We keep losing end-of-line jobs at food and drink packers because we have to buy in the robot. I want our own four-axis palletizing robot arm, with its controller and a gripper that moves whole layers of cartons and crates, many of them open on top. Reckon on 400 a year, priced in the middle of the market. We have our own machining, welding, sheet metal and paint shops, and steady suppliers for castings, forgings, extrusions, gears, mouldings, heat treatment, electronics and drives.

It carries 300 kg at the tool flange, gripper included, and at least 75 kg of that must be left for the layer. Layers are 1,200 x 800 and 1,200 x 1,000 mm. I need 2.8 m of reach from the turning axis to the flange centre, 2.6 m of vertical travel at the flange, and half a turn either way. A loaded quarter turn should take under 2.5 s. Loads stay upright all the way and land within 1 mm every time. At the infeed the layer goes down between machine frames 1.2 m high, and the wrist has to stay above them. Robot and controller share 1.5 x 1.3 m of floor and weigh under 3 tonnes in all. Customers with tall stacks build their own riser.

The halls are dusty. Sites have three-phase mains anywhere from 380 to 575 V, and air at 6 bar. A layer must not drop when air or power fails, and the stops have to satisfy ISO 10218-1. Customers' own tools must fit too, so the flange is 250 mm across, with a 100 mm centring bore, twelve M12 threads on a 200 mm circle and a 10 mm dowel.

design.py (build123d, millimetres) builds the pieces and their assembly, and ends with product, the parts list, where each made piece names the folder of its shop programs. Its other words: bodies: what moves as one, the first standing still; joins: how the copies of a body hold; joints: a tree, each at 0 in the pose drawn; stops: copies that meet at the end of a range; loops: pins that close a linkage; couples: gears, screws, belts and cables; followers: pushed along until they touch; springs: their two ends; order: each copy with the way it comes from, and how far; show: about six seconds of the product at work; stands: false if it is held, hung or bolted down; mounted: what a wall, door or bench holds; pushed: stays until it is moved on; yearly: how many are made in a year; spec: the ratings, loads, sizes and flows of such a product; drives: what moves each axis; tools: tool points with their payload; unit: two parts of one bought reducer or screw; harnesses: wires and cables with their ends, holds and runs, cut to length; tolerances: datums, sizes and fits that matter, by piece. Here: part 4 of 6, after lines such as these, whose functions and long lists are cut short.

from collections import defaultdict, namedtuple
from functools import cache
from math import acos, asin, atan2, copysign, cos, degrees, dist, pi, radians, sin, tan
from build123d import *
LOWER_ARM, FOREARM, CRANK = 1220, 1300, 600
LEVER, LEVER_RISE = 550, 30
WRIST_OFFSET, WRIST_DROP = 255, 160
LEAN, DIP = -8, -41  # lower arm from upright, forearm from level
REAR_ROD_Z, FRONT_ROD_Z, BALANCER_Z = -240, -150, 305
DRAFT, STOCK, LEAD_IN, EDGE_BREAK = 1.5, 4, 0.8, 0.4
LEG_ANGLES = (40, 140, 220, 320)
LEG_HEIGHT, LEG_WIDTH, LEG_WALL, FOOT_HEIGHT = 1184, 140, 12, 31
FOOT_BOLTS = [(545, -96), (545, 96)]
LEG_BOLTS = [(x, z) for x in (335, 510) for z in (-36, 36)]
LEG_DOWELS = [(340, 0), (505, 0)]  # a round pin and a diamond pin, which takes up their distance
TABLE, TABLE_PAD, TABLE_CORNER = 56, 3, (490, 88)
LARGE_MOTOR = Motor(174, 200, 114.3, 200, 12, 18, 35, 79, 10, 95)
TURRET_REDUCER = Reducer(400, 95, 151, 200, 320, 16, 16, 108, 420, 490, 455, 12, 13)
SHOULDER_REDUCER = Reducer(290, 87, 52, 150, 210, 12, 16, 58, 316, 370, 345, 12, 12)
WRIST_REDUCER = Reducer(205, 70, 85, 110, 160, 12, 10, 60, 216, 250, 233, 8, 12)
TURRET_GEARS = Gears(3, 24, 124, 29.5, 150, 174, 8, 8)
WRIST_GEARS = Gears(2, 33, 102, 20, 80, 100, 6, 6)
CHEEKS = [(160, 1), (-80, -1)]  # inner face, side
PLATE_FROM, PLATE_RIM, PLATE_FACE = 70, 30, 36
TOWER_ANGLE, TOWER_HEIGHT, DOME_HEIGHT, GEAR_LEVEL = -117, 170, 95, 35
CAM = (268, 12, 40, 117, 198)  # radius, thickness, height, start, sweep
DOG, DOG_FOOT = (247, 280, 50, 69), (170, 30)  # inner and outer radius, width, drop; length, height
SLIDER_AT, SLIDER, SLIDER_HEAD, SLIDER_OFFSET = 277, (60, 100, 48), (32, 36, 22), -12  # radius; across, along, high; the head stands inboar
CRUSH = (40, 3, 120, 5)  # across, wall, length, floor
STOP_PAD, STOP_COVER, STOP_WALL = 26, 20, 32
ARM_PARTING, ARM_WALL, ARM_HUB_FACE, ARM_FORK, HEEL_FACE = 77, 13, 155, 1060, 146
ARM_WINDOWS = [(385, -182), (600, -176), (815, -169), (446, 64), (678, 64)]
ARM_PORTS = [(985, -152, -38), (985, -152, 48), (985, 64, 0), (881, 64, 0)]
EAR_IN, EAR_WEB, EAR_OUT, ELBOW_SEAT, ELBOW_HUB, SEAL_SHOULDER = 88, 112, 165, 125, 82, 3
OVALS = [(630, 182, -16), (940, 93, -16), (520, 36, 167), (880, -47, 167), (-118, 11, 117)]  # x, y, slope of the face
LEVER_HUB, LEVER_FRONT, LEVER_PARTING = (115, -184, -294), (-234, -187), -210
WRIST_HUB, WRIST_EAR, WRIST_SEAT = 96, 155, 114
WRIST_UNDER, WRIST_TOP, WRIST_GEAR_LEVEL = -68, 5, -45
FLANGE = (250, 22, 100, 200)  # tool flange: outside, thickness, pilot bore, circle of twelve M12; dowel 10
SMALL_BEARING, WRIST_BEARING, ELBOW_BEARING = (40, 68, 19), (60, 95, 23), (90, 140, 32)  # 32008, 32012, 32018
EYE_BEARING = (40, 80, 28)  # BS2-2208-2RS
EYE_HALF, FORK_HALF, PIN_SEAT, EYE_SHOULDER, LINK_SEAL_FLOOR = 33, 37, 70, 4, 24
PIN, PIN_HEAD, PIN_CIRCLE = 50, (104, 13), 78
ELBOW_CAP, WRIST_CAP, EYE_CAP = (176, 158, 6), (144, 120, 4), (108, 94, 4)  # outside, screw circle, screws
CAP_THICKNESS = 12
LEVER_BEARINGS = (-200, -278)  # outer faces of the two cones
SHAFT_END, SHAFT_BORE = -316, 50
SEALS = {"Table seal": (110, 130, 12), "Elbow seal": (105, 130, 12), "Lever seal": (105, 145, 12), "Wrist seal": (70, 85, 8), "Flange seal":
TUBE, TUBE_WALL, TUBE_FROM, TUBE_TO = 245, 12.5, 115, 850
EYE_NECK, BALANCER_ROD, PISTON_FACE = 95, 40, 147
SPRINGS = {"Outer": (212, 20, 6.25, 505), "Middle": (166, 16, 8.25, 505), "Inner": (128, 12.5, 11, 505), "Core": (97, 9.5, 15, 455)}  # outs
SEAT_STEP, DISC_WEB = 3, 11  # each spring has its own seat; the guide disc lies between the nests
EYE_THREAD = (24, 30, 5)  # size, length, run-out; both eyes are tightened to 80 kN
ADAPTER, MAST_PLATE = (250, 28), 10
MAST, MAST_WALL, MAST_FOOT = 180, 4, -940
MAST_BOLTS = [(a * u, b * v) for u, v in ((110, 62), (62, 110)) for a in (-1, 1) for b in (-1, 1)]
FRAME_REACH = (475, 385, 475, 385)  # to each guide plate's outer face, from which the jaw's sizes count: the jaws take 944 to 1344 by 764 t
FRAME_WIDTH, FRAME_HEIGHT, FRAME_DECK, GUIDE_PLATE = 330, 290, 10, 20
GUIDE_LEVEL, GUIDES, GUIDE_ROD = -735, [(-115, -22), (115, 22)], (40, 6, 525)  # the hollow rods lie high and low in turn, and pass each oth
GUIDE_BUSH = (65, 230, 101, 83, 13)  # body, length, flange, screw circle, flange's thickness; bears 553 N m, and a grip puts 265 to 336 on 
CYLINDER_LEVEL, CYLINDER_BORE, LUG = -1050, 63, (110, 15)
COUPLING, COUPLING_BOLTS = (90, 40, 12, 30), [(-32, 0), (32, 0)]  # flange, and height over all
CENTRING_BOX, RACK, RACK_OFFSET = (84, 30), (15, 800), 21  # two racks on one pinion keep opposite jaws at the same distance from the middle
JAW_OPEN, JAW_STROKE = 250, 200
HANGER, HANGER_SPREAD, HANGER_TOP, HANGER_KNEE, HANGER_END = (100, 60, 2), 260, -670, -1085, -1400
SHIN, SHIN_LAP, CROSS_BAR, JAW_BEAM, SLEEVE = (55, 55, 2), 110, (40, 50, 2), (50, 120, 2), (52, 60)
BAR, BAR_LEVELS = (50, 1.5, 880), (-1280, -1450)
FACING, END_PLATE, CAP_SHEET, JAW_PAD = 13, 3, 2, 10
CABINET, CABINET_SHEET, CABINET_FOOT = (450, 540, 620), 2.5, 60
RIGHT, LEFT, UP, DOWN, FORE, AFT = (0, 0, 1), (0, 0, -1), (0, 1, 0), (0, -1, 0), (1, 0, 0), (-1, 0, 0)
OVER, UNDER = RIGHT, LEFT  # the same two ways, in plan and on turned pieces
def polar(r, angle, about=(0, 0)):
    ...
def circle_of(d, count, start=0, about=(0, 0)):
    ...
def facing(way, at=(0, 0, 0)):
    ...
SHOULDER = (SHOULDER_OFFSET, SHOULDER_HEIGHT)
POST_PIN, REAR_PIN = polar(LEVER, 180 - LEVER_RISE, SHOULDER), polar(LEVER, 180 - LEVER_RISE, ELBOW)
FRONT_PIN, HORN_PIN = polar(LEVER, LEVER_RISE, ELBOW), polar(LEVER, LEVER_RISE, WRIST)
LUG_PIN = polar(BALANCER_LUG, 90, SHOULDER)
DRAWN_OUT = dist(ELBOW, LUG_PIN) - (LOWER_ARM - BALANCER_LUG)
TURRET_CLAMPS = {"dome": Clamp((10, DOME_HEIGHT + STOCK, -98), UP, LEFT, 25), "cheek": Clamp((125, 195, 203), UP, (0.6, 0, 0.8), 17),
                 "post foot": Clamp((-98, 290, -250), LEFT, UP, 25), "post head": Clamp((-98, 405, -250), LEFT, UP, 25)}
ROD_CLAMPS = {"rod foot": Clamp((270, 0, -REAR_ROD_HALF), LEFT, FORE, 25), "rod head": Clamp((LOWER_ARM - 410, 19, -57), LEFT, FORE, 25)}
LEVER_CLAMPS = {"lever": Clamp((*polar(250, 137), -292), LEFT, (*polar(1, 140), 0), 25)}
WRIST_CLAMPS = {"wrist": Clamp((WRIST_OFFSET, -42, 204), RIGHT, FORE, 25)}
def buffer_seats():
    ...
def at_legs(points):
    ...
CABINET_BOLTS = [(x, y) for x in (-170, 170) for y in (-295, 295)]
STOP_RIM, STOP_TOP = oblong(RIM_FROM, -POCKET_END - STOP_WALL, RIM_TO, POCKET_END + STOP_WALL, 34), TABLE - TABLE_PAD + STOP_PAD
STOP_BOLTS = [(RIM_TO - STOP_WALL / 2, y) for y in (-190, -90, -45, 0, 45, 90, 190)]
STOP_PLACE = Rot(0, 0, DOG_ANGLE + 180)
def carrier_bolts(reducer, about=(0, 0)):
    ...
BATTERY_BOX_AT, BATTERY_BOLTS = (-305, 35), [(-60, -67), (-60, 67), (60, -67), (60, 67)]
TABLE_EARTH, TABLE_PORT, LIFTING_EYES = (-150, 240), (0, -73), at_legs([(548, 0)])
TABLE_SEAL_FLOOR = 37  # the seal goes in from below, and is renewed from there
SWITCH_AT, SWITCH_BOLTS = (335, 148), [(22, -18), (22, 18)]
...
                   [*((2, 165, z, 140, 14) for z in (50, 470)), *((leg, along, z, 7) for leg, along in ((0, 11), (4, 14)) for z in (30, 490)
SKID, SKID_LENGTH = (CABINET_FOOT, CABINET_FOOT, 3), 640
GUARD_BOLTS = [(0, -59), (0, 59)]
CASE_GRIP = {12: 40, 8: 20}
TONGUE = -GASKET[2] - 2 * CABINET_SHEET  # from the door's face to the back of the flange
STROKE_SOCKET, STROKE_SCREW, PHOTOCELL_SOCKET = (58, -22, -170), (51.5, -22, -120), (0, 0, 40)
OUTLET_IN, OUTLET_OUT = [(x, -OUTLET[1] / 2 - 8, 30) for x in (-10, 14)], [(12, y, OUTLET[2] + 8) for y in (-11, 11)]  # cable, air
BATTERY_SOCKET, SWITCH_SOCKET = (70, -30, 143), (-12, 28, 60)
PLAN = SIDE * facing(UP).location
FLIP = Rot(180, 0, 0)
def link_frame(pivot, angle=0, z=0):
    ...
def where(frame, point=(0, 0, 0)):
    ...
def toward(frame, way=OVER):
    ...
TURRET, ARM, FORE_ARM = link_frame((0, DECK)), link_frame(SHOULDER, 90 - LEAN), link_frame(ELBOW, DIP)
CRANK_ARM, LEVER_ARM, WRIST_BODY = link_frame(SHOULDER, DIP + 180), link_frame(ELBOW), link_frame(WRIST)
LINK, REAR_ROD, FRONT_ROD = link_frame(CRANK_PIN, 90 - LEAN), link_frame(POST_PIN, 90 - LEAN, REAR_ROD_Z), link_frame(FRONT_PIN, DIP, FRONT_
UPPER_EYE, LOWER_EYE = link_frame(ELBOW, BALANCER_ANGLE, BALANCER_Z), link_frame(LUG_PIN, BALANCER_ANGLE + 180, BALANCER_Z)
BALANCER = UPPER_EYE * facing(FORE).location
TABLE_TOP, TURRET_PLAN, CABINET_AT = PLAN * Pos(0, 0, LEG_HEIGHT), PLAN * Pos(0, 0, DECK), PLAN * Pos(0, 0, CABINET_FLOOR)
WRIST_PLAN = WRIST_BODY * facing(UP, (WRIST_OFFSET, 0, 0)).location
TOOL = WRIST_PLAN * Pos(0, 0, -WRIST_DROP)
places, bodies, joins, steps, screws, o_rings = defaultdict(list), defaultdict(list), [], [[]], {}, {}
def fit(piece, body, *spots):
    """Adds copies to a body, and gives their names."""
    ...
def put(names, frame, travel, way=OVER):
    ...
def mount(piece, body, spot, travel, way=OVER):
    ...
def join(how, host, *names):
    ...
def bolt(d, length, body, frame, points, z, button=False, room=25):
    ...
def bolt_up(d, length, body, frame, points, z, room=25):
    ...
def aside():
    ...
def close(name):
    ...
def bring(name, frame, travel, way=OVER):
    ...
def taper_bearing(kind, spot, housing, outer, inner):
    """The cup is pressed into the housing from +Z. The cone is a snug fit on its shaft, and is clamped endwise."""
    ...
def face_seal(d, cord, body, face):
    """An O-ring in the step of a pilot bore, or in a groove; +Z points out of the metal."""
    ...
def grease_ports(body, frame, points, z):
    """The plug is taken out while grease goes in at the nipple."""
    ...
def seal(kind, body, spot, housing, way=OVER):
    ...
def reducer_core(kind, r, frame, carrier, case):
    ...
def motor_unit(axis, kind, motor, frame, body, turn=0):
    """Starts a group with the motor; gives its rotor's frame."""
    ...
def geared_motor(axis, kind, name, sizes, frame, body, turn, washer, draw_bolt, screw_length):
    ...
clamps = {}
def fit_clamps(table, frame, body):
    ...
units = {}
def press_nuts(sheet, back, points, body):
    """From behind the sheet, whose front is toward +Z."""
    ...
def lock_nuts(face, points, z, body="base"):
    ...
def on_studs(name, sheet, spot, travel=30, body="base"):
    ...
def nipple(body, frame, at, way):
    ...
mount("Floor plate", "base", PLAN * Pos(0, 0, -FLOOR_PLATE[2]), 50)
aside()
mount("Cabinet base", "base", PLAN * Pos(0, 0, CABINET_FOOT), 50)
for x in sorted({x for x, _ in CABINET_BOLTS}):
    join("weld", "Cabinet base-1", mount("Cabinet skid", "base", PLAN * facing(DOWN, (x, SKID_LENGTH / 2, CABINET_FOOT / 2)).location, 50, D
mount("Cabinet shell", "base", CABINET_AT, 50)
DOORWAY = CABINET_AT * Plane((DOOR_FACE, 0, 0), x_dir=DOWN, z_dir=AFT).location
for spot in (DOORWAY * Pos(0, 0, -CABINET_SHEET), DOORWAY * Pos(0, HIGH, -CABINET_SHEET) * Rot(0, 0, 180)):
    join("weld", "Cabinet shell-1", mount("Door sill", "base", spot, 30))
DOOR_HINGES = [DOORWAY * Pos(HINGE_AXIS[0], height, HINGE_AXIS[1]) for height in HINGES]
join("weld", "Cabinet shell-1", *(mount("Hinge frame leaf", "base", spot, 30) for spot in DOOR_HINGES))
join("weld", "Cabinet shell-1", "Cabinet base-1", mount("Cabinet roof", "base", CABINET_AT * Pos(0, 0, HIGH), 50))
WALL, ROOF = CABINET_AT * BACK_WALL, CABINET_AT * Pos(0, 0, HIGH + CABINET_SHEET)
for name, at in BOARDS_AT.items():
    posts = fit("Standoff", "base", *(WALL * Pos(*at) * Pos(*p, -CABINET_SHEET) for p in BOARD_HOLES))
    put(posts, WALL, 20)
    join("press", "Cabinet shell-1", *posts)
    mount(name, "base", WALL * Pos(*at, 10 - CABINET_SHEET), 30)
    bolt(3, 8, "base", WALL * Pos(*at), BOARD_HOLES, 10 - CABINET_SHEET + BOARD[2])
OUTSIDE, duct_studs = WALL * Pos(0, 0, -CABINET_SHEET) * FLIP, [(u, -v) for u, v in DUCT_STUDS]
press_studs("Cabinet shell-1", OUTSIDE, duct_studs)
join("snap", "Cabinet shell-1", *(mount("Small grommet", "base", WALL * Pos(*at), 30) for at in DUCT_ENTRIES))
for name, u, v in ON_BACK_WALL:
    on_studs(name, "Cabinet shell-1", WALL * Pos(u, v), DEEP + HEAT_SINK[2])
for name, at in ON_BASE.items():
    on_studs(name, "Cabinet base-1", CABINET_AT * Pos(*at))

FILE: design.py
aside()
spot = CABINET_AT * Plane((-DOOR_FACE, 0, DUCT_FOOT), x_dir=DOWN, z_dir=OVER).location
join("weld", mount("Rear duct", "base", spot, 30), mount("Duct end", "base", spot * Pos(0, 0, -CABINET_SHEET), 30, UNDER), mount("Duct end", "base", spot * Pos(0, 0, DUCT[2]), 30))
join("weld", "Rear duct-1", mount("Welded earth stud", "base", CABINET_AT * DUCT_WALL * Pos(*DUCT_EARTH), 30))
for name, u, v in IN_DUCT:
    on_studs(name, "Rear duct-1", CABINET_AT * DUCT_WALL * Pos(u, v), DUCT[1] + 10)
bring("rear duct", OUTSIDE, 100)
lock_nuts(OUTSIDE, duct_studs, CABINET_SHEET)
join("weld", "Cabinet base-1", mount("Welded earth stud", "base", CABINET_AT * Pos(*EARTH_AT), 30))
for head, contacts, at in PANEL_SWITCHES:
    spot = CABINET_AT * LEFT_WALL * Pos(*at)
    mount(head, "base", spot, 30)
    units[mount(contacts, "base", spot, 150, UNDER)] = spot
for name, at in BULKHEADS:
    spot = CABINET_AT * LEFT_WALL * Pos(*at)
    units[mount(name, "base", spot, 30)] = spot
    mount("Gland nut", "base", spot * Pos(0, 0, -CABINET_SHEET) * FLIP, 150)
join("glue", "Cabinet roof-1", *(mount("Tie mount", "base", CABINET_AT * Pos(*at, HIGH) * FLIP, 60) for at in ROOF_TIES))
join("glue", "Cabinet shell-1", mount("Tie mount", "base", CABINET_AT * RIGHT_WALL * Pos(*WALL_TIE) * Rot(0, 0, 90), 60))
join("snap", "Cabinet roof-1", mount("Small grommet", "base", ROOF * Pos(*SIDE_ENTRY), 30), mount("Roof grommet", "base", ROOF * Pos(*CABLE_ENTRY), 30))
bring("controller", PLAN, 100)
bolt(8, 20, "base", PLAN, CABINET_BOLTS, SKID[2])
aside()
mount("Table", "base", TABLE_TOP, 100)
for angle in LEG_ANGLES:
    join("press", "Table-1", *(mount(pin, "base", TABLE_TOP * Rot(0, 0, angle) * Pos(*p, -12), 30, UNDER) for pin, p in zip(("Dowel", "Diamond pin"), LEG_DOWELS)))
    mount("Leg", "base", PLAN * Rot(0, 0, angle) * Rot(90, 0, 0), 60, DOWN)
bolt(16, 60, "base", TABLE_TOP, at_legs(LEG_BOLTS), TABLE - TABLE_PAD - 17)
bring("pedestal", PLAN, 800)
bolt(20, 55, "base", PLAN, at_legs(FOOT_BOLTS), FOOT_HEIGHT)
STOP_SLIDE = TABLE_TOP * STOP_PLACE * Pos(SLIDER_AT, 0, STOP_TOP - SLIDER[2])
aside()
mount("Stop slider", "stop slider", STOP_SLIDE, 30)
for holes in SLIDER_HOLES:
    spot = STOP_SLIDE * facing(holes.way, holes.points[0]).location
    mount("Crush tube", "stop slider", spot, 30)
    bolt(10, 20, "stop slider", spot, [(0, 0)], CRUSH[3], room=CRUSH[2])
bring("stop slider", PLAN, 80)
mount("Stop cover", "base", TABLE_TOP * STOP_PLACE * Pos(0, 0, STOP_TOP), 40)
bolt(12, 50, "base", TABLE_TOP * STOP_PLACE, STOP_BOLTS, STOP_TOP + STOP_COVER)
face_seal(TURRET_REDUCER.pilot, 3, "base", TABLE_TOP * Pos(0, 0, TABLE))
mount("Earth stud", "base", TABLE_TOP * Pos(*TABLE_EARTH, TABLE_PAD) * FLIP, 30)

# ---- axis 1
aside()
mount("Turret", "turret", TURRET, 100, UP)
face_seal(TURRET_REDUCER.spigot, 3, "turret", TURRET_PLAN * FLIP)
aside()
spot, gear = TABLE_TOP * Pos(0, 0, TABLE), TURRET_PLAN * Rot(0, 0, TOWER_ANGLE) * Pos(0, 0, GEAR_LEVEL)
put(fit("Turret reducer case", "turret", spot) + reducer_core("Turret", TURRET_REDUCER, spot, "base", "turret") + fit("Turret reducer input", "J1 gear", spot * Rot(0, 0, TOWER_ANGLE)), PLAN, 50)
mount("Turret gear", "J1 gear", gear, 40)
bolt(8, 35, "J1 gear", gear, circle_of(TURRET_GEARS.circle, TURRET_GEARS.count), TURRET_GEARS.width - 9)
bring("turret reducer", PLAN, 100, UNDER)
bolt_up(12, 60, "turret", TURRET_PLAN, TURRET_RING, -CASE_GRIP[12])
mount("Zone cam", "turret", TURRET_PLAN, 120, UNDER)
bolt_up(6, 50, "turret", TURRET_PLAN, CAM_BOLTS, -CAM[2])
mount("Stop dog", "turret", TURRET_PLAN, 120, UNDER)
bolt_up(16, 55, "turret", TURRET_PLAN, DOG_BOLTS, -DOG_FOOT[1])
bring("turret", PLAN, 100)
bolt_up(16, 60, "base", TABLE_TOP, carrier_bolts(TURRET_REDUCER), TABLE_PAD + 17, room=240)
join("press", "Turret-1", mount("Turret tube", "turret", TURRET_PLAN * Pos(0, 0, DOME_HEIGHT), 260))
seal("Table", "base", TABLE_TOP * Pos(0, 0, TABLE_SEAL_FLOOR - SEALS["Table seal"][2]), "Table-1", UNDER)
join("press", "Turret tube-1", mount("Turret cable bush", "turret", TURRET_PLAN * Pos(0, 0, -5), 120))
spot = TURRET * Plane(SCALE_AT, x_dir=RIGHT, z_dir=AFT).location
mount("Vernier plate", "turret", spot, 20)
bolt(6, 12, "turret", spot, SCALE_BOLTS, SCALE[2], True)
geared_motor("J1", "Large", "Turret", TURRET_PINION, TURRET_PLAN * Pos(*TOWER, TOWER_HEIGHT) * Rot(0, 0, 90), "turret", TOWER_ANGLE + 90, 4, 90, 35)
nipple("base", TABLE_TOP, (*TABLE_PORT, TABLE_PAD), UNDER)  # fresh grease goes in under the reducer, and drives the old out at the top
mount("Grease plug", "turret", TURRET_PLAN * Pos(*DOME_PORT, DOME_HEIGHT - STOCK), 20)
mount("Earth stud", "turret", TURRET_PLAN * Pos(*DOME_EARTH, DOME_HEIGHT - STOCK), 30)
join("press", "Turret-1", mount("Balancer pin", "turret", link_frame(LUG_PIN), 90))
mount("Pin washer", "turret", link_frame(LUG_PIN, 0, 200) * FLIP, 20)
bolt_up(10, 25, "turret", link_frame(LUG_PIN), [(0, 0)], 195)
BATTERY, SWITCH = TABLE_TOP * Pos(*BATTERY_BOX_AT, TABLE_PAD) * FLIP, TABLE_TOP * Rot(0, 0, SWITCH_AT[1]) * Pos(SWITCH_AT[0], 0, TABLE - TABLE_PAD)
mount("Battery box", "base", BATTERY, 40)
bolt(6, 16, "base", BATTERY, BATTERY_BOLTS, 4)
mount("Zone switch", "base", SWITCH, 150, FORE)
bolt(6, 16, "base", SWITCH, SWITCH_BOLTS, 4)
for piece, at, way in buffer_seats():
    mount(piece, "turret", TURRET * facing(way, at).location, 40)
fit_clamps(TURRET_CLAMPS, TURRET, "turret")

# ---- axes 2 and 3
for axis, piece, body, link, (inner, side) in (("J2", "Lower arm", "lower arm", ARM, CHEEKS[0]), ("J3", "Crank", "crank", CRANK_ARM, CHEEKS[1])):
    outward = Pos(0, 0, inner) * (Rot(0, 0, 0) if side > 0 else Rot(0, 180, 0))
    cheek, output, ring_bolts = link_frame(SHOULDER) * outward, link * outward * Pos(0, 0, -5), case_bolts()
    mount(piece, body, link, 500, FORE)
    for bore in (SHOULDER_REDUCER.pilot, CARRIER_SEAL):
        face_seal(bore, 3, body, output)
    aside()
    core = reducer_core("Shoulder", SHOULDER_REDUCER, output, body, "turret")
    put(fit("Shoulder reducer case", "turret", cheek * Pos(0, 0, -5)) + core, cheek, 50)
    join("press", core[0], mount("Sealing cap", body, output * Pos(0, 0, -6), 20, UNDER))
    bring(axis + " reducer", cheek, 130)
    bolt(16, 90, body, output, carrier_bolts(SHOULDER_REDUCER), 66)
    aside()
    mount("Motor plate", "turret", cheek * Pos(0, 0, PLATE_FROM), 60)
    face_seal(SHOULDER_REDUCER.spigot, 3, "turret", cheek * Pos(0, 0, PLATE_FROM) * FLIP)
    bring(axis + " plate", cheek, 60)
    bolt(12, 60, "turret", cheek, ring_bolts, PLATE_FROM + PLATE_RIM - 18)
    face = cheek * Pos(0, 0, PLATE_FROM + PLATE_FACE)
    face_seal(LARGE_MOTOR.spigot, 2, "turret", face)
    mount("Shoulder input gear", axis + " rotor", motor_unit(axis, "Large", LARGE_MOTOR, face, "turret"), 90, UNDER)
    bolt_up(12, 35, axis + " rotor", face, [(0, 0)], -90)
    bring(axis + " motor", face, 130)
    bolt(12, 35, "turret", face, circle_of(LARGE_MOTOR.circle, 4, 45), LARGE_MOTOR.flange)  # their thread lock seals these holes
    mount("Encoder guard", "turret", face * Pos(0, 0, LARGE_MOTOR.length), 80)
    bolt(6, 12, "turret", face, GUARD_BOLTS, LARGE_MOTOR.length + 4, True)
    grease_ports("turret", face, PLATE_PORTS, 0)

# ---- elbow. Hub, spacers, bearings and fork are measured, and the shims are chosen for 0.05 of preload; so also at the wrist.
# At each pivot a seal's lip points outward, and lets the old grease pass. The shims lie behind the spacers, where neither a lip nor a cage meets them.
# A pilot bar keeps each stack in line until the shaft drives it out.
mount("Forearm", "forearm", FORE_ARM, 300, (*polar(1, 90 - LEAN - DIP), 0))
for side in (Rot(0, 0, 0), FLIP):
    ear, hub = ARM * Pos(LOWER_ARM, 0) * side, FORE_ARM * side
    mount("Elbow shim", "forearm", hub * Pos(0, 0, ELBOW_HUB), 100)
    mount("Elbow spacer", "forearm", hub * Pos(0, 0, ELBOW_SEAT) * FLIP, 100, UNDER)
    seal("Elbow", "lower arm", ear * Pos(0, 0, EAR_IN + SEAL_SHOULDER), "Lower arm-1")
    taper_bearing("Elbow", ear * Pos(0, 0, ELBOW_SEAT), "Lower arm-1", "lower arm", "forearm")
mount("Elbow shaft", "forearm", FORE_ARM, 500)
mount("Set screw with thread lock", "forearm", FORE_ARM * facing(DOWN, (0, SET_SCREW[3] - SET_SCREW[1] - ELBOW_BEARING[0] / 2, 0)).location, 70)
for at in EAR_PORTS:
    nipple("lower arm", ARM, at, FORE)
mount("Elbow shim", "forearm", FORE_ARM * FLIP * Pos(0, 0, ELBOW_CONE), 180)
mount("Elbow spacer", "forearm", FORE_ARM * Pos(0, 0, LEVER_BEARINGS[0]), 180, LEFT)
for side in (Rot(0, 0, 0), FLIP):
    ear = ARM * Pos(LOWER_ARM, 0) * side * Pos(0, 0, EAR_OUT)
    aside()
    name = mount("Elbow cap", "lower arm", ear, 30)
    seal("Elbow", "lower arm", ear * Pos(0, 0, -4), name, UNDER)
    bring(name.lower(), ear, 180)
    bolt(6, 16, "lower arm", ear, circle_of(*ELBOW_CAP[1:]), CAP_THICKNESS - 6.5)
aside()
mount("Elbow lever", "lever", LEVER_ARM, 50)
for z, side in zip(LEVER_BEARINGS, (Rot(0, 0, 0), FLIP)):
    spot = LEVER_ARM * Pos(0, 0, z) * side
    if side is FLIP:
        mount("Lever shim", "forearm", spot * Pos(0, 0, -ELBOW_BEARING[2] - LEVER_SHIM.outside[-1]), 80)
    taper_bearing("Elbow", spot * Pos(0, 0, -ELBOW_BEARING[2]), "Elbow lever-1", "lever", "forearm")
    seal("Lever", "lever", spot * Pos(0, 0, 2), "Elbow lever-1")
nipple("lever", LEVER_ARM, LEVER_PORT, DOWN)
bring("lever", LEVER_ARM, 150, LEFT)
mount("Nut spacer", "forearm", FORE_ARM * FLIP * Pos(0, 0, -LEVER_BEARINGS[1]), 50)
mount("Elbow lock nut", "forearm", FORE_ARM * FLIP * Pos(0, 0, 18 - LEVER_BEARINGS[1]), 40)

# ---- wrist and axis 4
aside()
mount("Wrist body", "wrist", WRIST_BODY, 50)
face_seal(WRIST_REDUCER.spigot, 2, "wrist", WRIST_PLAN * Pos(0, 0, WRIST_UNDER) * FLIP)
aside()
spot, gear = WRIST_PLAN * Pos(0, 0, FLANGE[1] - WRIST_DROP), WRIST_PLAN * Rot(0, 0, -90) * Pos(0, 0, WRIST_GEAR_LEVEL)
put(fit("Wrist reducer case", "wrist", spot) + reducer_core("Wrist", WRIST_REDUCER, spot, "flange", "wrist") + fit("Wrist reducer input", "J4 gear", spot * Rot(0, 0, -90)), spot, 50)
mount("Wrist gear", "J4 gear", gear, 40)
bolt(6, 25, "J4 gear", gear, circle_of(WRIST_GEARS.circle, WRIST_GEARS.count), WRIST_GEARS.width - 7)
bring("wrist reducer", spot, 80, UNDER)
bolt_up(8, 35, "wrist", WRIST_PLAN, WRIST_RING, WRIST_UNDER - CASE_GRIP[8])
join("press", "Wrist body-1", mount("Wrist tube", "wrist", WRIST_PLAN * Pos(0, 0, WRIST_TOP), 170))
join("press", "Wrist tube-1", mount("Wrist cable bush", "wrist", WRIST_PLAN * Pos(0, 0, -15), 40))
seal("Flange", "flange", spot * Pos(0, 0, 3), "Wrist reducer carrier-1", UNDER)
aside()  # the dowel is pressed in on the bench, so that no force passes the reducer's bearings
mount("Tool flange", "flange", TOOL, 40, UNDER)
join("press", "Tool flange-1", mount("Dowel", "flange", TOOL * Pos(*FLANGE_DOWEL, -13), 30, UNDER))
bring("tool flange", TOOL, 40, UNDER)
bolt_up(10, 25, "flange", TOOL, carrier_bolts(WRIST_REDUCER), 11)
geared_motor("J4", "Wrist", "Wrist", WRIST_PINION, WRIST_PLAN * Pos(0, WRIST_TOWER[1], WRIST_TOP), "wrist", 90, 3, 25, 25)
nipple("wrist", spot * Rot(0, 0, CASE_PORT[0]), (WRIST_REDUCER.flange / 2, 0, CASE_PORT[1]), FORE)
WRIST_DECK = WRIST_BODY * facing(UP, (0, -4, 0)).location
mount("Grease plug", "wrist", WRIST_DECK * Pos(*WRIST_PORT), 20)
TOOL_OUTLET = WRIST_DECK * Pos(*OUTLET_AT)
mount("Tool outlet", "wrist", TOOL_OUTLET, 30)
bolt(6, 16, "wrist", TOOL_OUTLET, unit_bolts(OUTLET), 6)
fit_clamps(WRIST_CLAMPS, WRIST_BODY, "wrist")
bring("wrist", WRIST_BODY, 200, FORE)
for side in (Rot(0, 0, 0), FLIP):
    ear = FORE_ARM * Pos(FOREARM, 0) * side
    mount("Wrist shim", "wrist", ear * Pos(0, 0, WRIST_HUB), 80)
    mount("Wrist spacer", "wrist", ear * Pos(0, 0, WRIST_SEAT) * FLIP, 80, UNDER)
    seal("Wrist", "forearm", ear * Pos(0, 0, 111) * FLIP, "Forearm-1", UNDER)
    taper_bearing("Wrist", ear * Pos(0, 0, WRIST_SEAT), "Forearm-1", "forearm", "wrist")
mount("Wrist shaft", "wrist", WRIST_BODY, 330, LEFT)
mount("Wrist lock nut", "wrist", WRIST_BODY * Pos(0, 0, WRIST_CONE), 40)
for side in (Rot(0, 0, 0), FLIP):
    ear = FORE_ARM * Pos(FOREARM, 0) * side * Pos(0, 0, WRIST_EAR)
    mount("Wrist cap", "forearm", ear, 30)
    bolt(6, 16, "forearm", ear, circle_of(*WRIST_CAP[1:]), CAP_THICKNESS - 6.5)
    nipple("forearm", ear, (0, 0, CAP_THICKNESS), OVER)

# ---- rear link and levelling rods: at each end the body that holds the pin, the pin's frame, and what closes the pivot
for piece, body, link, length, way, ends in (
        ("Rear rod", "rear rod", REAR_ROD, LOWER_ARM, (*polar(1, 75), 0), (("turret", link_frame(POST_PIN, 0, REAR_ROD_Z), "Pin sleeve"), ("lever", link_frame(REAR_PIN, 0, REAR_ROD_Z), "Pin sleeve"))),
        ("Rear link", "rear link", LINK, LOWER_ARM, (*polar(1, 60), 0), (("crank", CRANK_ARM * Pos(CRANK, 0), "Pin sleeve"), ("forearm", FORE_ARM * Pos(-CRANK, 0), "Pin sleeve"))),
        ("Front rod", "front rod", FRONT_ROD, FOREARM, UP, (("lever", link_frame(FRONT_PIN, 0, FRONT_ROD_Z), "Rod cap"), ("wrist", link_frame(HORN_PIN, 0, FRONT_ROD_Z) * FLIP, "Rod cap")))):
    aside()
    eye = mount(piece, body, link, 50)
    for x, (holder, _, _) in zip((0, length), ends):
        for side in (Rot(0, 0, 0), FLIP):
            if side is FLIP:
                mount("Link shim", holder, link * Pos(x, 0) * side * Pos(0, 0, -EYE_SHOULDER), 50)
            taper_bearing("Link", link * Pos(x, 0) * side * Pos(0, 0, EYE_SHOULDER), eye, body, holder)
            seal("Link", body, link * Pos(x, 0) * side * Pos(0, 0, LINK_SEAL_FLOOR), eye)
    for port in eye_ports(piece):
        nipple(body, link, *port)
    bring(body, link, 250, way)
    for holder, spot, closer in ends:
        mount("Pivot pin", holder, spot, 125, LEFT)
        bolt_up(8, 20, holder, spot, circle_of(PIN_CIRCLE, 4, 45), 8 - PIN_SEAT - PIN_HEAD[1])
        mount(closer, holder, spot, 60)
        bolt(10, 25, holder, spot, [(0, 0)], 58)  # clamps both cones and the shim against the pin's shoulder

# ---- balancer: the springs are stacked on the rod and a mandrel that lengthens it, and a press holds the piston down until its screw is in
def balancer_eye(body, holder, spot):
    eye = mount("Balancer eye", body, spot, 40, AFT)
    join("press", eye, put(fit("Eye bearing outer ring", body, spot) + fit("Eye bearing inner ring", holder, spot), spot, 50))


PISTON_AT, COVER_AT, HEAD_AT = BALANCER * Pos(0, 0, PISTON_FACE + DRAWN_OUT), BALANCER * Pos(0, 0, TUBE_TO), BALANCER * Pos(0, 0, TUBE_FROM) * FLIP
DISC_AT = PISTON_AT * Pos(0, 0, PACK)
springs = []


def spring_nest(start, a, b):
    for k, kind in enumerate(SPRINGS):
        seat = start * Pos(0, 0, k * SEAT_STEP)
        springs.append({"copy": mount(kind + " spring", "guide disc", seat, 720, UNDER), "from": [a, where(seat)], "to": [b, where(seat, (0, 0, PACK))]})


aside()
mount("Balancer rod", "balancer rod", BALANCER * Pos(0, 0, ROD_FROM + DRAWN_OUT), 50)
balancer_eye("balancer rod", "turret", LOWER_EYE)
aside()
join("press", mount("Balancer cover", "balancer", COVER_AT, 30), mount("Rod bush", "balancer", COVER_AT * Pos(0, 0, LID - ROD_BUSH[1]), 50))
bring("balancer cover", BALANCER, 720, UNDER)
spring_nest(DISC_AT * Pos(0, 0, DISC_WEB), "guide disc", "balancer")
aside()
join("press", mount("Guide disc", "guide disc", DISC_AT, 30), *(mount("Rod bush", "guide disc", DISC_AT * Pos(0, 0, RECESS + k * ROD_BUSH[1]), 50, way) for k, way in enumerate((UNDER, OVER))))
bring("guide disc", BALANCER, 400, UNDER)
spring_nest(PISTON_AT, "balancer rod", "guide disc")
mount("Balancer piston", "balancer rod", PISTON_AT, 60, UNDER)
bolt_up(20, 50, "balancer rod", PISTON_AT, [(0, 0)], PISTON_WEB[0])
steps[-1].append({"put": fit("Wear ring", "balancer rod", PISTON_AT * Pos(0, 0, PISTON.groove[0])), "in_place": "wound"})
mount("Balancer tube", "balancer", BALANCER * Pos(0, 0, TUBE_FROM), 800, UNDER)
aside()
mount("Balancer head", "balancer", HEAD_AT, 30)
balancer_eye("balancer", "forearm", UPPER_EYE)
bolt_up(EYE_THREAD[0], 55, "balancer", HEAD_AT, [(0, 0)], -LID_SPIGOT)
bring("balancer head", HEAD_AT, 90)
for spot in (HEAD_AT, COVER_AT):
    bolt(6, 25, "balancer", spot, TUBE_BOLTS, LID - 7)
bring("balancer", UPPER_EYE, 60)
for body, holder, spot in (("balancer", "forearm", UPPER_EYE), ("balancer rod", "turret", LOWER_EYE)):
    mount("Eye washer", holder, spot * Pos(0, 0, EYE_BEARING[2] / 2), 30)
    bolt(10, 25, holder, spot, [(0, 0)], EYE_BEARING[2] / 2 + 4)
    mount("Eye cap", body, spot * Rot(0, 0, 45) * Pos(0, 0, EYE_WIDTH / 2), 30)
    bolt(6, 16, body, spot, circle_of(*EYE_CAP[1:], 45), EYE_WIDTH / 2 + CAP_THICKNESS - 6.5)
grease_ports("balancer", HEAD_AT, HEAD_PORTS, LID)


def clip_on(deck, edge, z):
    for line in LANES:
        at = Vector(*edge(*line, HOSE_CLIP[1]), z)
        join("press", deck, mount("Hose clip", "flange", TOOL * Plane(at, Vector(*edge(*line, 0), z) - at).location, 15))


mount("Gripper adapter", "flange", TOOL, 30, UNDER)
bolt_up(12, 35, "flange", TOOL, circle_of(FLANGE[3], 12), 13 - ADAPTER[1])
aside()
SOLE = TOOL * Pos(0, 0, MAST_FOOT)
mount("Mast sole", "flange", SOLE, 30)
join("weld", mount("Mast", "flange", SOLE * Pos(0, 0, MAST_PLATE), 30), "Mast sole-1", mount("Mast head", "flange", TOOL * Pos(0, 0, -ADAPTER[1] - MAST_PLATE), 30))
mount("Lower deck", "flange", SOLE * Pos(0, 0, -FRAME_DECK), 30, UNDER)
bolt_up(10, 20, "flange", SOLE, MAST_BOLTS, -FRAME_DECK)
clip_on("Lower deck-1", lower_edge, MAST_FOOT)
JAWS = {f"jaw {k + 1}": TOOL * Rot(0, 0, 90 * k) * Pos(reach, 0) for k, reach in enumerate(FRAME_REACH)}
GUIDE = Plane((-GUIDE_PLATE, 0, GUIDE_LEVEL), x_dir=(0, 1, 0), z_dir=FORE).location
for jaw, frame in JAWS.items():
    guide = frame * GUIDE
    aside()
    mount("Guide plate", "flange", guide, 30)
    put(fit("Guide bush", "flange", *(guide * Pos(*at, GUIDE_PLATE) for at in GUIDES)), guide, 240)
    bolt(8, 30, "flange", guide, BUSH_BOLTS, GUIDE_PLATE + GUIDE_BUSH[4])
    bring(jaw + " guide", frame, 30)
bolt_up(8, 25, "flange", SOLE, DECK_BOLTS, -FRAME_DECK)
RACK_ENDS = {jaw: frame * GUIDE * Pos(RACK_OFFSET, z - GUIDE_LEVEL, GUIDE_PLATE + CROSS_AT - RACK_POST[0] / 2) for (jaw, frame), z in zip(JAWS.items(), 2 * RACK_LEVELS)}
for k, z in enumerate(RACK_LEVELS, 1):
    spot = TOOL * Rot(0, 0, 90 * k - 90) * Pos(0, 0, z)
    racks = [name for jaw in (f"jaw {k}", f"jaw {k + 2}") for name in fit("Centring rack", jaw, RACK_ENDS[jaw])]
    put(fit("Centring box", "flange", spot) + fit("Centring pinion", f"centring {k}", spot) + racks, spot, 40, UNDER)
bolt_up(6, 70, "flange", SOLE, CENTRING_BOLTS, -FRAME_DECK - 2 * CENTRING_BOX[1])
for k, (jaw, frame) in enumerate(JAWS.items()):
    face = frame * GUIDE * Pos(0, 0, GUIDE_PLATE)
    spot = face * Pos(0, CYLINDER_DROP)
    aside()
    mount("Cylinder lug", "flange", face, 30)
    put(fit("Cylinder", "flange", spot) + fit("Cylinder rod", jaw, spot), spot, 280, UNDER)
    bolt(8, 30, "flange", spot, CYLINDER_BOLTS, LUG[1])
    mount("Rod coupling", jaw, spot * Pos(0, 0, PAD_AT), 40)
    if k < 2:
        mount("Stroke sensor", "flange", spot, 280, UNDER)
        bolt(3, 20, "flange", spot * facing(FORE, STROKE_SCREW).location, [(0, 0)], 1)
    bring(jaw + " cylinder", face, 340)
    bolt(8, 30, "flange", face, LUG_BOLTS, LUG[1])
mount("Upper deck", "flange", TOOL * Pos(0, 0, FRAME_TOP), 660)
clip_on("Upper deck-1", upper_edge, FRAME_TOP + FRAME_DECK)
TOP_DECK = TOOL * Pos(0, 0, FRAME_TOP + FRAME_DECK)
bolt(8, 25, "flange", TOP_DECK, DECK_BOLTS, 0)
RESERVOIR, (VALVES, REGULATOR) = TOP_DECK * TANK_AT, (TOP_DECK * at for at, _ in ON_DECK.values())
mount("Air tank", "flange", RESERVOIR, 30)
for point in TANK_BOLTS:
    bolt_up(6, 25, "flange", RESERVOIR, [point], -FRAME_DECK, 130)
for piece, (at, size) in ON_DECK.items():
    mount(piece, "flange", TOP_DECK * at, 30)
    bolt(6, 16, "flange", TOP_DECK * at, unit_bolts(size), 6)
mount("Pressure switch", "flange", REGULATOR * facing(AFT, GAUGE_PORT).location, 15)
mount("Layer sensor", "flange", TOP_DECK * Pos(*PHOTOCELL_AT), 30)
join("snap", "Mast-1", mount("Mast grommet", "flange", TOOL * facing(FORE, (MAST / 2, 0, MAST_WINDOW)).location, 20))

for jaw, frame in JAWS.items():
    face, pad = frame * GUIDE * Pos(0, 0, GUIDE_PLATE + JAW_OPEN), frame * GUIDE * Pos(0, CYLINDER_DROP, GUIDE_PLATE + PAD_AT)
    aside()
    beam = mount("Jaw beam", jaw, frame * facing(UP, (HANGER_AT, -JAW_SPAN / 2, GUIDE_LEVEL)).location, 30)
    sleeves = [mount("Rod sleeve", jaw, face * Pos(*at), 70) for at in GUIDES]
    join("weld", beam, *sleeves)
    cross = mount("Jaw cross bar", jaw, frame * facing(UP, (CROSS_AT, -JAW_SPAN / 2, CYLINDER_LEVEL)).location, 30)
    join("weld", cross, mount("Jaw pad", jaw, pad, 30, UNDER), mount("Rack post", jaw, frame * Pos(CROSS_AT, RACK_OFFSET, POST_FOOT), 30))
    cheeks = [frame * facing((0, side, 0), (SHIN_AT, side * PLATE_AT, z)).location for side in (-1, 1) for z in END_PLATE_BOLTS]
    for side, seats in ((-1, cheeks[:2]), (1, cheeks[2:])):
        y = side * HANGER_SPREAD
        hanger = mount("Jaw hanger", jaw, frame * Pos(HANGER_AT, y, HANGER_KNEE), 30, (0, side, 0))
        gusset = mount("Jaw gusset", jaw, face * Pos(side * JAW_SPAN / 2, -JAW_BEAM[1] / 2, SLEEVE[1] / 2) * Rot(0, 90 + 90 * side, 0) * Pos(0, 0, -CAP_SHEET / 2), 120)
        shin = mount("Jaw shin", jaw, frame * Pos(SHIN_AT, y, HANGER_END) * Rot(0, 0, 90 - 90 * side), SHIN_LAP + 20, UNDER)
        join("weld", hanger, beam, cross, gusset, shin, mount("Knee cap", jaw, frame * Pos(HANGER_AT, y, HANGER_KNEE - CAP_SHEET), 30, AFT), mount("Hanger cap", jaw, frame * Pos(HANGER_AT, y, HANGER_TOP), 30))
        join("weld", beam, gusset)
        join("crimp", shin, *(mount("Rivet nut", jaw, seat, 30) for seat in seats))
    for sleeve, at in zip(sleeves, GUIDES):
        join("press", mount("Guide rod", jaw, face * Pos(*at, SLEEVE[1] - GUIDE_ROD[2]), 80, UNDER), sleeve, mount("Rod plug", jaw, face * Pos(*at, SLEEVE[1]), 20))
    aside()
    plates = [mount("Jaw end plate", jaw, frame * facing(DOWN, (0, side * (PLATE_AT + END_PLATE / 2) + END_PLATE / 2, 0)).location, 30) for side in (-1, 1)]
    for z in BAR_LEVELS:
        spot = frame * facing(UP, (BAR_AT, -BAR[2] / 2, z)).location
        bar = mount("Jaw bar", jaw, spot, 800)
        join("weld", bar, *plates)
        join("press", bar, *(mount("Bar plug", jaw, end, 20) for end in (spot * FLIP, spot * Pos(0, 0, BAR[2]))))
        facings = (("Short facing", SHORT_FACING, 0), ("Long facing", LONG_FACING, (BAR[2] - LONG_FACING) / 2), ("Short facing", SHORT_FACING, BAR[2] - SHORT_FACING))
        join("glue", bar, *(mount(piece, jaw, spot * Pos(0, 0, at), 60, AFT) for piece, _, at in facings))
        bands = fit("Band clamp", jaw, *(spot * Pos(0, 0, at + along) for _, length, at in facings for along in BANDS[length]))
        steps[-1].append({"put": bands, "in_place": "opened"})
        join("clamp", bar, *bands)
    bring(jaw + " bars", frame, 200, UNDER)
    for seat in cheeks:
        bolt(8, 20, jaw, seat, [(0, 0)], END_PLATE)
    bring(jaw, face, GUIDE_ROD[2])
    bolt_up(8, 20, jaw, pad, COUPLING_BOLTS, -COUPLING[2])  # brought up from below
    steps[-1][-1] = {"put": steps[-1][-1]["put"], "path": [[far * v for v in toward(pad, way)] for way, far in ((UNDER, 110), (DOWN, 500))]}
    bolt(8, 45, jaw, RACK_ENDS[jaw], [(0, 0)], RACK_POST[0])
bring("gripper", TOOL, 40, UNDER)
for k in range(4):
    bolt_up(10, 25, "flange", TOOL * Rot(0, 0, 90 * k), MAST_BOLTS[:2], -ADAPTER[1] - MAST_PLATE)

# ---- clamps, then the harness, then what covers it
fit_clamps(ROD_CLAMPS, REAR_ROD, "rear rod")
fit_clamps(LEVER_CLAMPS, LEVER_ARM, "lever")
join("press", "Elbow shaft-1", mount("Shaft cable bush", "forearm", FORE_ARM * Pos(0, 0, SHAFT_END - 3), 30, LEFT))
join("press", "Forearm-1", mount("Forearm cable bush", "forearm", FORE_ARM * facing(FORE, CABLE_EXIT).location, 50))
hub = LEVER_ARM * Rot(0, 0, -LEVER_RISE) * Pos(0, 0, LEVER_HUB[2]) * FLIP
spot = hub * Plane((70, 0, 0), x_dir=DOWN, z_dir=AFT).location
aside()
join("weld", mount("Lever cover", "lever", spot, 30, UP), mount("Lever cover end", "lever", spot, 30, UNDER))
bring("lever cover", hub, 60)
bolt(6, 12, "lever", hub, LEVER_COVER_BOLTS, 2, True)
top = clamps["post foot"][1] * Pos(0, 0, 56)
mount("Post cover", "turret", top * Plane((-110, 0, 0), x_dir=UP, z_dir=FORE).location, 60, UP)
bolt(6, 12, "turret", top, [(0, 0), (115, 0)], 2, True)
mount("Deck cover", "turret", TURRET_PLAN * Plane((DUCT_BOLTS[1][0] + 30, DUCT_BOLTS[1][1], 28), x_dir=DOWN, z_dir=AFT).location, 100, AFT)
bolt(6, 12, "turret", TURRET_PLAN, DUCT_BOLTS, 30, True)
for x, y in ARM_WINDOWS:
    join("press", "Lower arm-1", mount("Window plug", "lower arm", ARM * facing(UP if y > 0 else DOWN, (x, y, ARM_PARTING)).location, 20))
for x, y, z in ARM_PORTS:
    join("press", "Lower arm-1", mount("Port plug", "lower arm", ARM * facing(UP if y > 0 else DOWN, (x, y, z)).location, 25))
for spot in OVALS:
    join("press", "Forearm-1", mount("Oval plug", "forearm", FORE_ARM * oval_place(*spot), 20))
door = DOORWAY * Pos(0, 0, GASKET[2])  # it is hung without its leads, which are connected with it open
aside()
mount("Cabinet door", "door", door, 30)
join("weld", "Cabinet door-1", mount("Welded earth stud", "door", door * Pos(*DOOR_EARTH) * FLIP, 30), *(mount("Hinge door leaf", "door", spot, 30) for spot in DOOR_HINGES))
press_nuts("Cabinet door-1", door, COWL_BOLTS, "door")
on_studs("Heat exchanger", "Cabinet door-1", door * Pos(0, HIGH / 2, CABINET_SHEET), body="door")
mount("Door duct", "door", door * facing(DOWN, (0, (HIGH + DOOR_DUCT.length) / 2, CABINET_SHEET)).location, 60, UP)
bolt(6, 12, "door", door, COWL_BOLTS, CABINET_SHEET + DOOR_DUCT.thickness, True)
join("glue", "Cabinet door-1", mount("Door gasket", "door", door, 30, UNDER))
join("glue", "Cabinet door-1", mount("Tie mount", "door", door * Pos(*DOOR_TIE) * Rot(0, 0, 90) * FLIP, 20))
for lock, at in LOCKS.items():
    spot = door * Pos(*at, CABINET_SHEET)
    mount("Lock body", "door", spot, 30)
    mount("Lock ring", "door", door * Pos(*at) * FLIP, 30)
    mount("Lock knob", lock, spot, 40)
    mount("Lock tongue", lock, spot * Pos(0, 0, TONGUE) * FLIP, 30)
    bolt(6, 12, lock, spot * FLIP, [(0, 0)], 4 - TONGUE, True)
steps[0].append({"put": close("door"), "turn": {"at": where(DOORWAY, (DOOR_FLANGE - WIDE / 2, 0, -CABINET_SHEET)), "axis": toward(door, DOWN), "angle": 2.5},
                 "path": [toward(door, move) for move in ((25, 0, 0), (0, 0, 20), (-80, 0, 0), (-400, 0, -17), (-400, 0, 0))]})
for k, spot in enumerate(DOOR_HINGES, 1):
    join("press", f"Hinge frame leaf-{k}", mount("Hinge pin", "base", spot * facing(UP, (0, 40, 0)).location, 90))

# ================================================================ wiring
# 380 to 575 V 3~, 16 A   site, gland, breaker, transformer
# 400 V 3~, 12 A   transformer, contactor 2, contactor 1, servo amplifier; a second set of the transformer's terminals feeds the power supply.
#                  The amplifier drives J1 to J3 (17.5 A, 80 A peak) and J4 (6 A, 40 A peak), and takes its set points from the main board over CAN.
# 5 V, 0.5 A       amplifier to the four encoders (RS-485); 6 V from the battery box, behind 0.25 A on the main board, keep their count
# 24 V, 10 A       power supply to the stop board's four fuses:
#                  5 A    brake rail (3.3 A), through both delay relays to the amplifier, and on in the motor cables
#                  1.5 A  both fans and the heat exchanger (0.9 A)
#                  3 A    contactor coils, amplifier logic and main board (2 A); there 1 A for gripper node and sensors, 0.5 A each for pendant and valve coils
#                  0.5 A  stop chain
# Each of the two stop channels runs through cabinet button, pendant button and cell buttons, then by the mode key through the gate or the pendant's enabling switch.
# Each of the main board's two processors reads both TEACH and AUTO, watches the speed, and opens a channel of its own; the resistor's thermostat opens channel 1.
# A stop is of category 1. Either channel at once cuts the valve coils, so that the jaws hold, and has the amplifier ramp down (0.7 s at most) and close the brakes.
# About 1.3 s later that channel's delay relay cuts the brake rail and drops a contactor, and the contactor takes the torque off.
# Only an axis that doesn't slow down loses its torque sooner, within 0.2 s, and the amplifier closes its brake with it: its safe stop watches the ramp.
# Only a reset, pressed and let go at the gate or the pendant, starts it again, and only if all four relays and both contactors have opened.
# The line's socket has four inputs and four outputs, isolated and fed by the line's own 24 V, and Modbus on RS-485.
# Pendant and fence belong to the cell and are left out
# Cabinet, door, rear duct, pedestal and turret each have an earth wire and a stud, and the braking resistor an earth lead.
# Air, 6 bar, runs beside the gripper's CAN cable; both plug in at the wrist. It goes on through tank and filter regulator to the valves.
harnesses = []
PHASES = [("L1", "brown"), ("L2", "black"), ("L3", "grey")]


def socket(copy, frame, at, out, by, **more):
    return {"on": copy, "by": by, "at": where(frame, at), "out": toward(frame, out), "row": toward(frame, UP if out[0] else FORE), **more}


def terminal(copy, name, by="ferrule"):
    x, y, _ = TERMINALS[copy[:-2]][name]
    z, out = (UNITS[copy[:-2]][2] + TERMINAL_HEIGHT, OVER) if copy[:-2] in UNITS else (-CABINET_SHEET - SWITCH_DEPTH, UNDER)
    return socket(copy, units[copy], (x, y, z), out, by, **({"pitch": TERMINAL_PITCH} if by == "ferrule" else {}))


def stud(piece, k, out):
    frame = places[piece][k - 1]
    return {**socket(f"{piece}-{k}", frame, (0, 0, 4), out, "ring M6"), "row": toward(frame)}


def header(board, ref):
    return {"board": board + " board-1", "ref": ref, "keyed": "label and length"}


def bush(piece, height, k=1):
    return {"by": f"{piece}-{k}", "at": where(places[piece][k - 1], (0, 0, height)), "along": toward(places[piece][k - 1])}


def own_leads(copy, at, out, pitch=2):
    return socket(copy, units[copy], at, out, "lead", pitch=pitch)


def via(frame, *points):
    return [where(frame, point) for point in points]


def lead(name, a, b, length, wires, *way, ties=()):
    """Wires from pin to like pin, inside the controller. Ties are (length up to it, its mount's number), and come first."""
    spots = places["Tie mount"]
    harnesses.append({"name": name, "after": "Roof grommet-1", "ends": {"a": a, "b": b},
                      "holds": {f"tie {k}": {"tie": f"Tie mount-{k}", "at": where(spots[k - 1], (0, 0, 7)), "along": toward(spots[k - 1], FORE)} for _, k in ties},
                      "runs": [{"via": ["a", *(item for free, k in ties for item in (free, f"tie {k}")), length, *via(CABINET_AT, *way), "b"], **({"cover": "ties"} if len(wires) > 1 else {})}],
                      "wires": [[net, f"a.{k}", f"b.{k}", size, amps] for k, (net, size, amps) in enumerate(wires, 1)]})


def phases(stage, mm2, amps):
    return [(f"{stage} {phase}", f"{mm2} mm2 {colour} flex 600 V", amps) for phase, colour in PHASES]


def control(size, amps, *nets):
    return [(net, f"{size} {'black' if net == 'GND' else 'red' if net[0] == '+' else 'blue'}", amps) for net in nets]


# ---- controller
DOOR_HUNG = {"after": "Hinge pin-2"}
harnesses.append({
    "name": "Mains", "after": "Roof grommet-1",
    "ends": {"site": {"by": "open", "at": where(CABINET_AT, (-150, 800, -74)), "out": toward(PLAN, DOWN)},
             "strip": {"by": "strip", "at": where(units["Cable gland-1"], (0, 0, -50)), "along": toward(PLAN, DOWN)},
             "breaker": terminal("Isolator-1", "in"), "earth": terminal("Earth bar-1", "Mains")},
    "holds": {"gland": bush("Cable gland", 6)},
    "runs": [["site", 755, "gland", 56, "strip", 270, *via(CABINET_AT, (-160, 120, 440)), "breaker"], ["strip", 640, *via(CABINET_AT, (-170, -90, 300)), "earth"]],
    "cables": [{"kind": "4x2.5 mains cable", "d": 11.5, "from": "site", "to": "strip",
                "cores": [[net, str(k), str(k), colour, amps] for k, (net, colour, amps) in enumerate([*(("Mains " + p, c, 12) for p, c in PHASES), ("PE", "green-yellow", 0)], 1)]}],
    "wires": [*([net, f"strip.{k}", f"breaker.{k}", size, amps] for k, (net, size, amps) in enumerate(phases("Mains", 2.5, 12), 1)), ["PE", "strip.4", "earth.1", "2.5 mm2 green-yellow"]]})
lead("Primary", terminal("Isolator-1", "out"), terminal("Transformer-1", "in"), 445, phases("Primary", 2.5, 12), (-110, 90, 480))
lead("Secondary", terminal("Transformer-1", "out"), terminal("Contactor-2", "in"), 370, phases("Secondary", 2.5, 12), (-30, -120, 330))
lead("Supply feed", terminal("Transformer-1", "control"), terminal("Power supply-1", "in"), 525, phases("Secondary", 2.5, 1), (-60, 0, 360), (-20, -140, 510))
lead("Between contactors", terminal("Contactor-2", "out"), terminal("Contactor-1", "in"), 195, phases("Link", 2.5, 12), (60, -205, 220))
lead("Drive feed", terminal("Contactor-1", "out"), terminal("Servo amplifier-1", "mains"), 350, phases("Drive", 2.5, 12), (20, -180, 95), (-15, -60, 110))
for copy, mm2, length, way in (("Transformer-1", 2.5, 360, (-120, -90, 260)), ("Servo amplifier-1", 6, 225, (-50, -140, 140)), ("Power supply-1", 2.5, 640, (-70, -190, 440))):
    lead(copy[:-2] + " earth", terminal("Earth bar-1", copy[:-2]), terminal(copy, "earth"), length, [("PE", f"{mm2} mm2 green-yellow flex", 0)], way)
lead("Cabinet earth", terminal("Earth bar-1", "Cabinet"), stud("Welded earth stud", 2, AFT), 150, [("PE", "2.5 mm2 green-yellow flex", 0)], (-5, -150, 60))
lead("Door earth", terminal("Earth bar-1", "Door"), {**stud("Welded earth stud", 3, UP), **DOOR_HUNG}, 320, [("PE", "2.5 mm2 green-yellow flex", 0)], ties=[(200, 3)])
lead("24 V", terminal("Power supply-1", "out"), header("Stop", "J1"), 235, control("1.5 mm2", 6.2, "+24V_IN", "GND"), (60, -120, 520))
(u, v), (s, t), earth_entry = DUCT_ENTRIES
for name, far, length in (("Duct", stud("Welded earth stud", 1, DOWN), 500), ("Braking resistor", own_leads("Braking resistor-1", RESISTOR_LEADS[2], DOWN), 740)):
    lead(name + " earth", terminal("Earth bar-1", name), far, length, [("PE", "2.5 mm2 green-yellow silicone", 0)], (0, -160, 80), *on_wall(BACK_WALL, [(*earth_entry, 25), (*earth_entry, -25)]))
lead("Braking", terminal("Servo amplifier-1", "resistor"), own_leads("Braking resistor-1", RESISTOR_LEADS[0], DOWN, 5), 705,
     [(net, "2.5 mm2 black silicone 1000 V", 6) for net in ("DC+", "CHOPPER")], *on_wall(BACK_WALL, [(u - 30, v + 20, 170), (u, v, 25), (u, v, -25), (175, 200, -90)]))
for name, ref, far, length, nets in (("Thermostat", "J11", own_leads("Braking resistor-1", RESISTOR_LEADS[1], DOWN), 265, ("FEED", "COOL")),
                                     ("Fan 1", "J12", own_leads("Cabinet fan-1", FAN_LEAD, UP), 455, ("+24V_FAN", "GND")), ("Fan 2", "J13", own_leads("Cabinet fan-2", FAN_LEAD, UP), 320, ("+24V_FAN", "GND"))):
    lead(name, {**header("Stop", ref), "fitted_in_place": True}, far, length, control("AWG24 PTFE", 0.2, *nets), *on_wall(BACK_WALL, [(s, t, 25), (s, t, -25)]))
lead("Heat exchanger", header("Stop", "J5"), socket("Heat exchanger-1", units["Heat exchanger-1"], (*EXCHANGER_TERMINAL, -TERMINAL_HEIGHT), UNDER, "ferrule", pitch=TERMINAL_PITCH, **DOOR_HUNG), 185,
     control("AWG24 flex", 0.5, "+24V_FAN", "GND"), ties=[(255, 1), (170, 2), (290, 4)])
harnesses[-1]["runs"][0]["cover"] = "sleeve"
lead("Stop button", header("Stop", "J2"), terminal("Stop contacts-1", "contacts"), 470, control("AWG22", 0.1, "CHAIN", "PANEL1", "RETURN", "PANEL2"), (60, -50, 570), (-30, 20, 570))
lead("Mode key", header("Stop", "J8"), own_leads("Mode contacts-1", (0, 0, -CABINET_SHEET - SWITCH_DEPTH), UNDER), 485,
     control("AWG24", 0.1, "GATE1", "STOP1", "ENABLE1", "GATE2", "STOP2", "ENABLE2", "AUTO", "FEED", "TEACH"), (60, -40, 535), (-40, 20, 520))
lead("Fence", header("Stop", "J9"), own_leads("Fence socket-1", (0, 0, -12), UNDER), 310,
     control("AWG24", 0.1, "PENDANT1", "CELL1", "GATE1", "PENDANT2", "CELL2", "GATE2", "AUTO", "RESET"), (140, 90, 575))
lead("Line", header("Main", "J7"), own_leads("Line socket-1", (0, 0, -12), UNDER, 1.3), 175,
     control("AWG26", 0.1, *(f"{way}{k}" for way in ("IN", "OUT") for k in (1, 2, 3, 4, "_COMMON")), "LINE_A", "LINE_B", "GND"))
harnesses[-1]["runs"][0]["cover"] = "twisted"

PENDANT_STOPS = ("PANEL1", "PENDANT1", "CELL1", "ENABLE1", "PANEL2", "PENDANT2", "CELL2", "ENABLE2", "TEACH", "RESET")
harnesses.append({
    "name": "Pendant", "after": "Roof grommet-1",
    "ends": {"stop": header("Stop", "J10"), "main": header("Main", "J2"), "socket": own_leads("Pendant socket-1", (0, 0, -12), UNDER, 1.3)},
    "runs": [{"via": ["stop", 320, *via(CABINET_AT, (140, 110, 520)), "socket"], "cover": "ties"}, {"via": ["main", 150, "socket"], "cover": "twisted"}],
    "wires": [[net, f"{end}.{k}", f"socket.{first + k}", size, amps] for end, first, nets in (("stop", 0, PENDANT_STOPS), ("main", len(PENDANT_STOPS), ("+24V_PENDANT", "GND", "HOST_A", "HOST_B")))
              for k, (net, size, amps) in enumerate(control("AWG26", 0.3, *nets), 1)]})
for k, length, way in ((1, 475, ((90, -175, 395), (55, -210, 270))), (2, 305, ((80, -130, 400),))):
    lead(f"Contactor {k}", header("Stop", f"J{2 + k}"), terminal(f"Contactor-{k}", "control"), length,
         control("AWG22", 0.2, "+24V_AUX", f"TORQUE{k}", f"BACK{k + 1}", f"BACK{k + 2}", f"KM{k}", "GND"), *way)  # make contact, mirror contact, coil
lead("Amplifier 24 V", header("Stop", "J6"), terminal("Servo amplifier-1", "logic", "Micro-Fit 2x5"), 325,
     control("AWG18", 0.5, "+24V_AUX", "MOVE1", "MOVE2") + control("AWG18", 3.3, "BRAKE") + control("AWG22", 0.1, "TORQUE1", "TORQUE2") + control("AWG18", 1, *4 * ["GND"]), (100, -65, 410), (0, -60, 330))
lead("Amplifier bus", header("Main", "J4"), terminal("Servo amplifier-1", "bus", "JST XH 4"), 320, control("AWG24", 0.1, "AMP_CANH", "AMP_CANL", "GND", "BAT"), (100, 160, 400), (0, 165, 330))
harnesses[-1]["runs"][0]["cover"] = "twisted"
lead("Board link", header("Stop", "J7"), header("Main", "J1"), 115, control("AWG22", 0.7, "+24V_AUX", "GND", "RUN1", "READY", "TEACH", "VALVES", "AUTO", "RUN2"), (165, 60, 480))

# ---- battery box and zone switch, on the table
harnesses.append({
    "name": "Pedestal", "after": "Buffer-1",
    "ends": {"bat": header("Main", "J5"), "zone": header("Main", "J6"),
             "box": socket("Battery box-1", BATTERY, BATTERY_SOCKET, OVER, "M8 3"), "switch": socket("Zone switch-1", SWITCH, SWITCH_SOCKET, UP, "M8 4")},
    "holds": {"roof": bush("Small grommet", 0, len(DUCT_ENTRIES) + 1)},
    "runs": [["bat", 485, *via(CABINET_AT, (-40, 160, 450)), "roof", 375, "box"],
             ["zone", 495, *via(CABINET_AT, (-40, 175, 440)), "roof", 915, *via(TABLE_TOP, (-420, 120, -200), (-470, 70, 40)), "switch"]],
    "cables": [{"kind": "2x0.25 cable", "d": 4.5, "from": "bat", "to": "box", "cores": [["CELLS", "1", "1", "brown", 0.01], ["GND", "2", "3", "blue", 0.01]]},
               {"kind": "3x0.25 cable", "d": 4.5, "from": "zone", "to": "switch",
                "cores": [["+24V_TOOL", "1", "1", "brown", 0.02], ["GND", "2", "3", "blue", 0.02], ["ZONE", "3", "4", "black", 0.01]]}]})

# ---- the robot harness: up the middle of axis 1, along the rear rod, through the elbow shaft and the forearm, to the last motor and the outlet on the wrist
ends = {"earth": terminal("Earth bar-1", "Turret"), "bond": stud("Earth stud", 2, DOWN), "table earth": terminal("Earth bar-1", "Table"), "table": stud("Earth stud", 1, FORE),
        "bus": header("Main", "J3"), "air": socket("Air inlet-1", units["Air inlet-1"], (0, 0, -12), UNDER, "fitting"),
        "tool bus": socket("Tool outlet-1", TOOL_OUTLET, OUTLET_IN[0], DOWN, "M12 8"), "tool air": socket("Tool outlet-1", TOOL_OUTLET, OUTLET_IN[1], DOWN, "fitting")}
AIR_HOSE = {"kind": "PU hose 8x6", "d": 8}
TOOL_CABLE = {"kind": "5x0.25 screened robot cable", "d": 5.7, "cores": [[net, str(pin), str(pin), *rest] for pin, (net, *rest) in enumerate((
    ("+24V_TOOL", "red", 0.2), ("GND", "black", 0.5), ("TOOL_CANH", "white", 0.05), ("TOOL_CANL", "blue", 0.05), ("+24V_VALVES", "brown", 0.3)), 1)]}
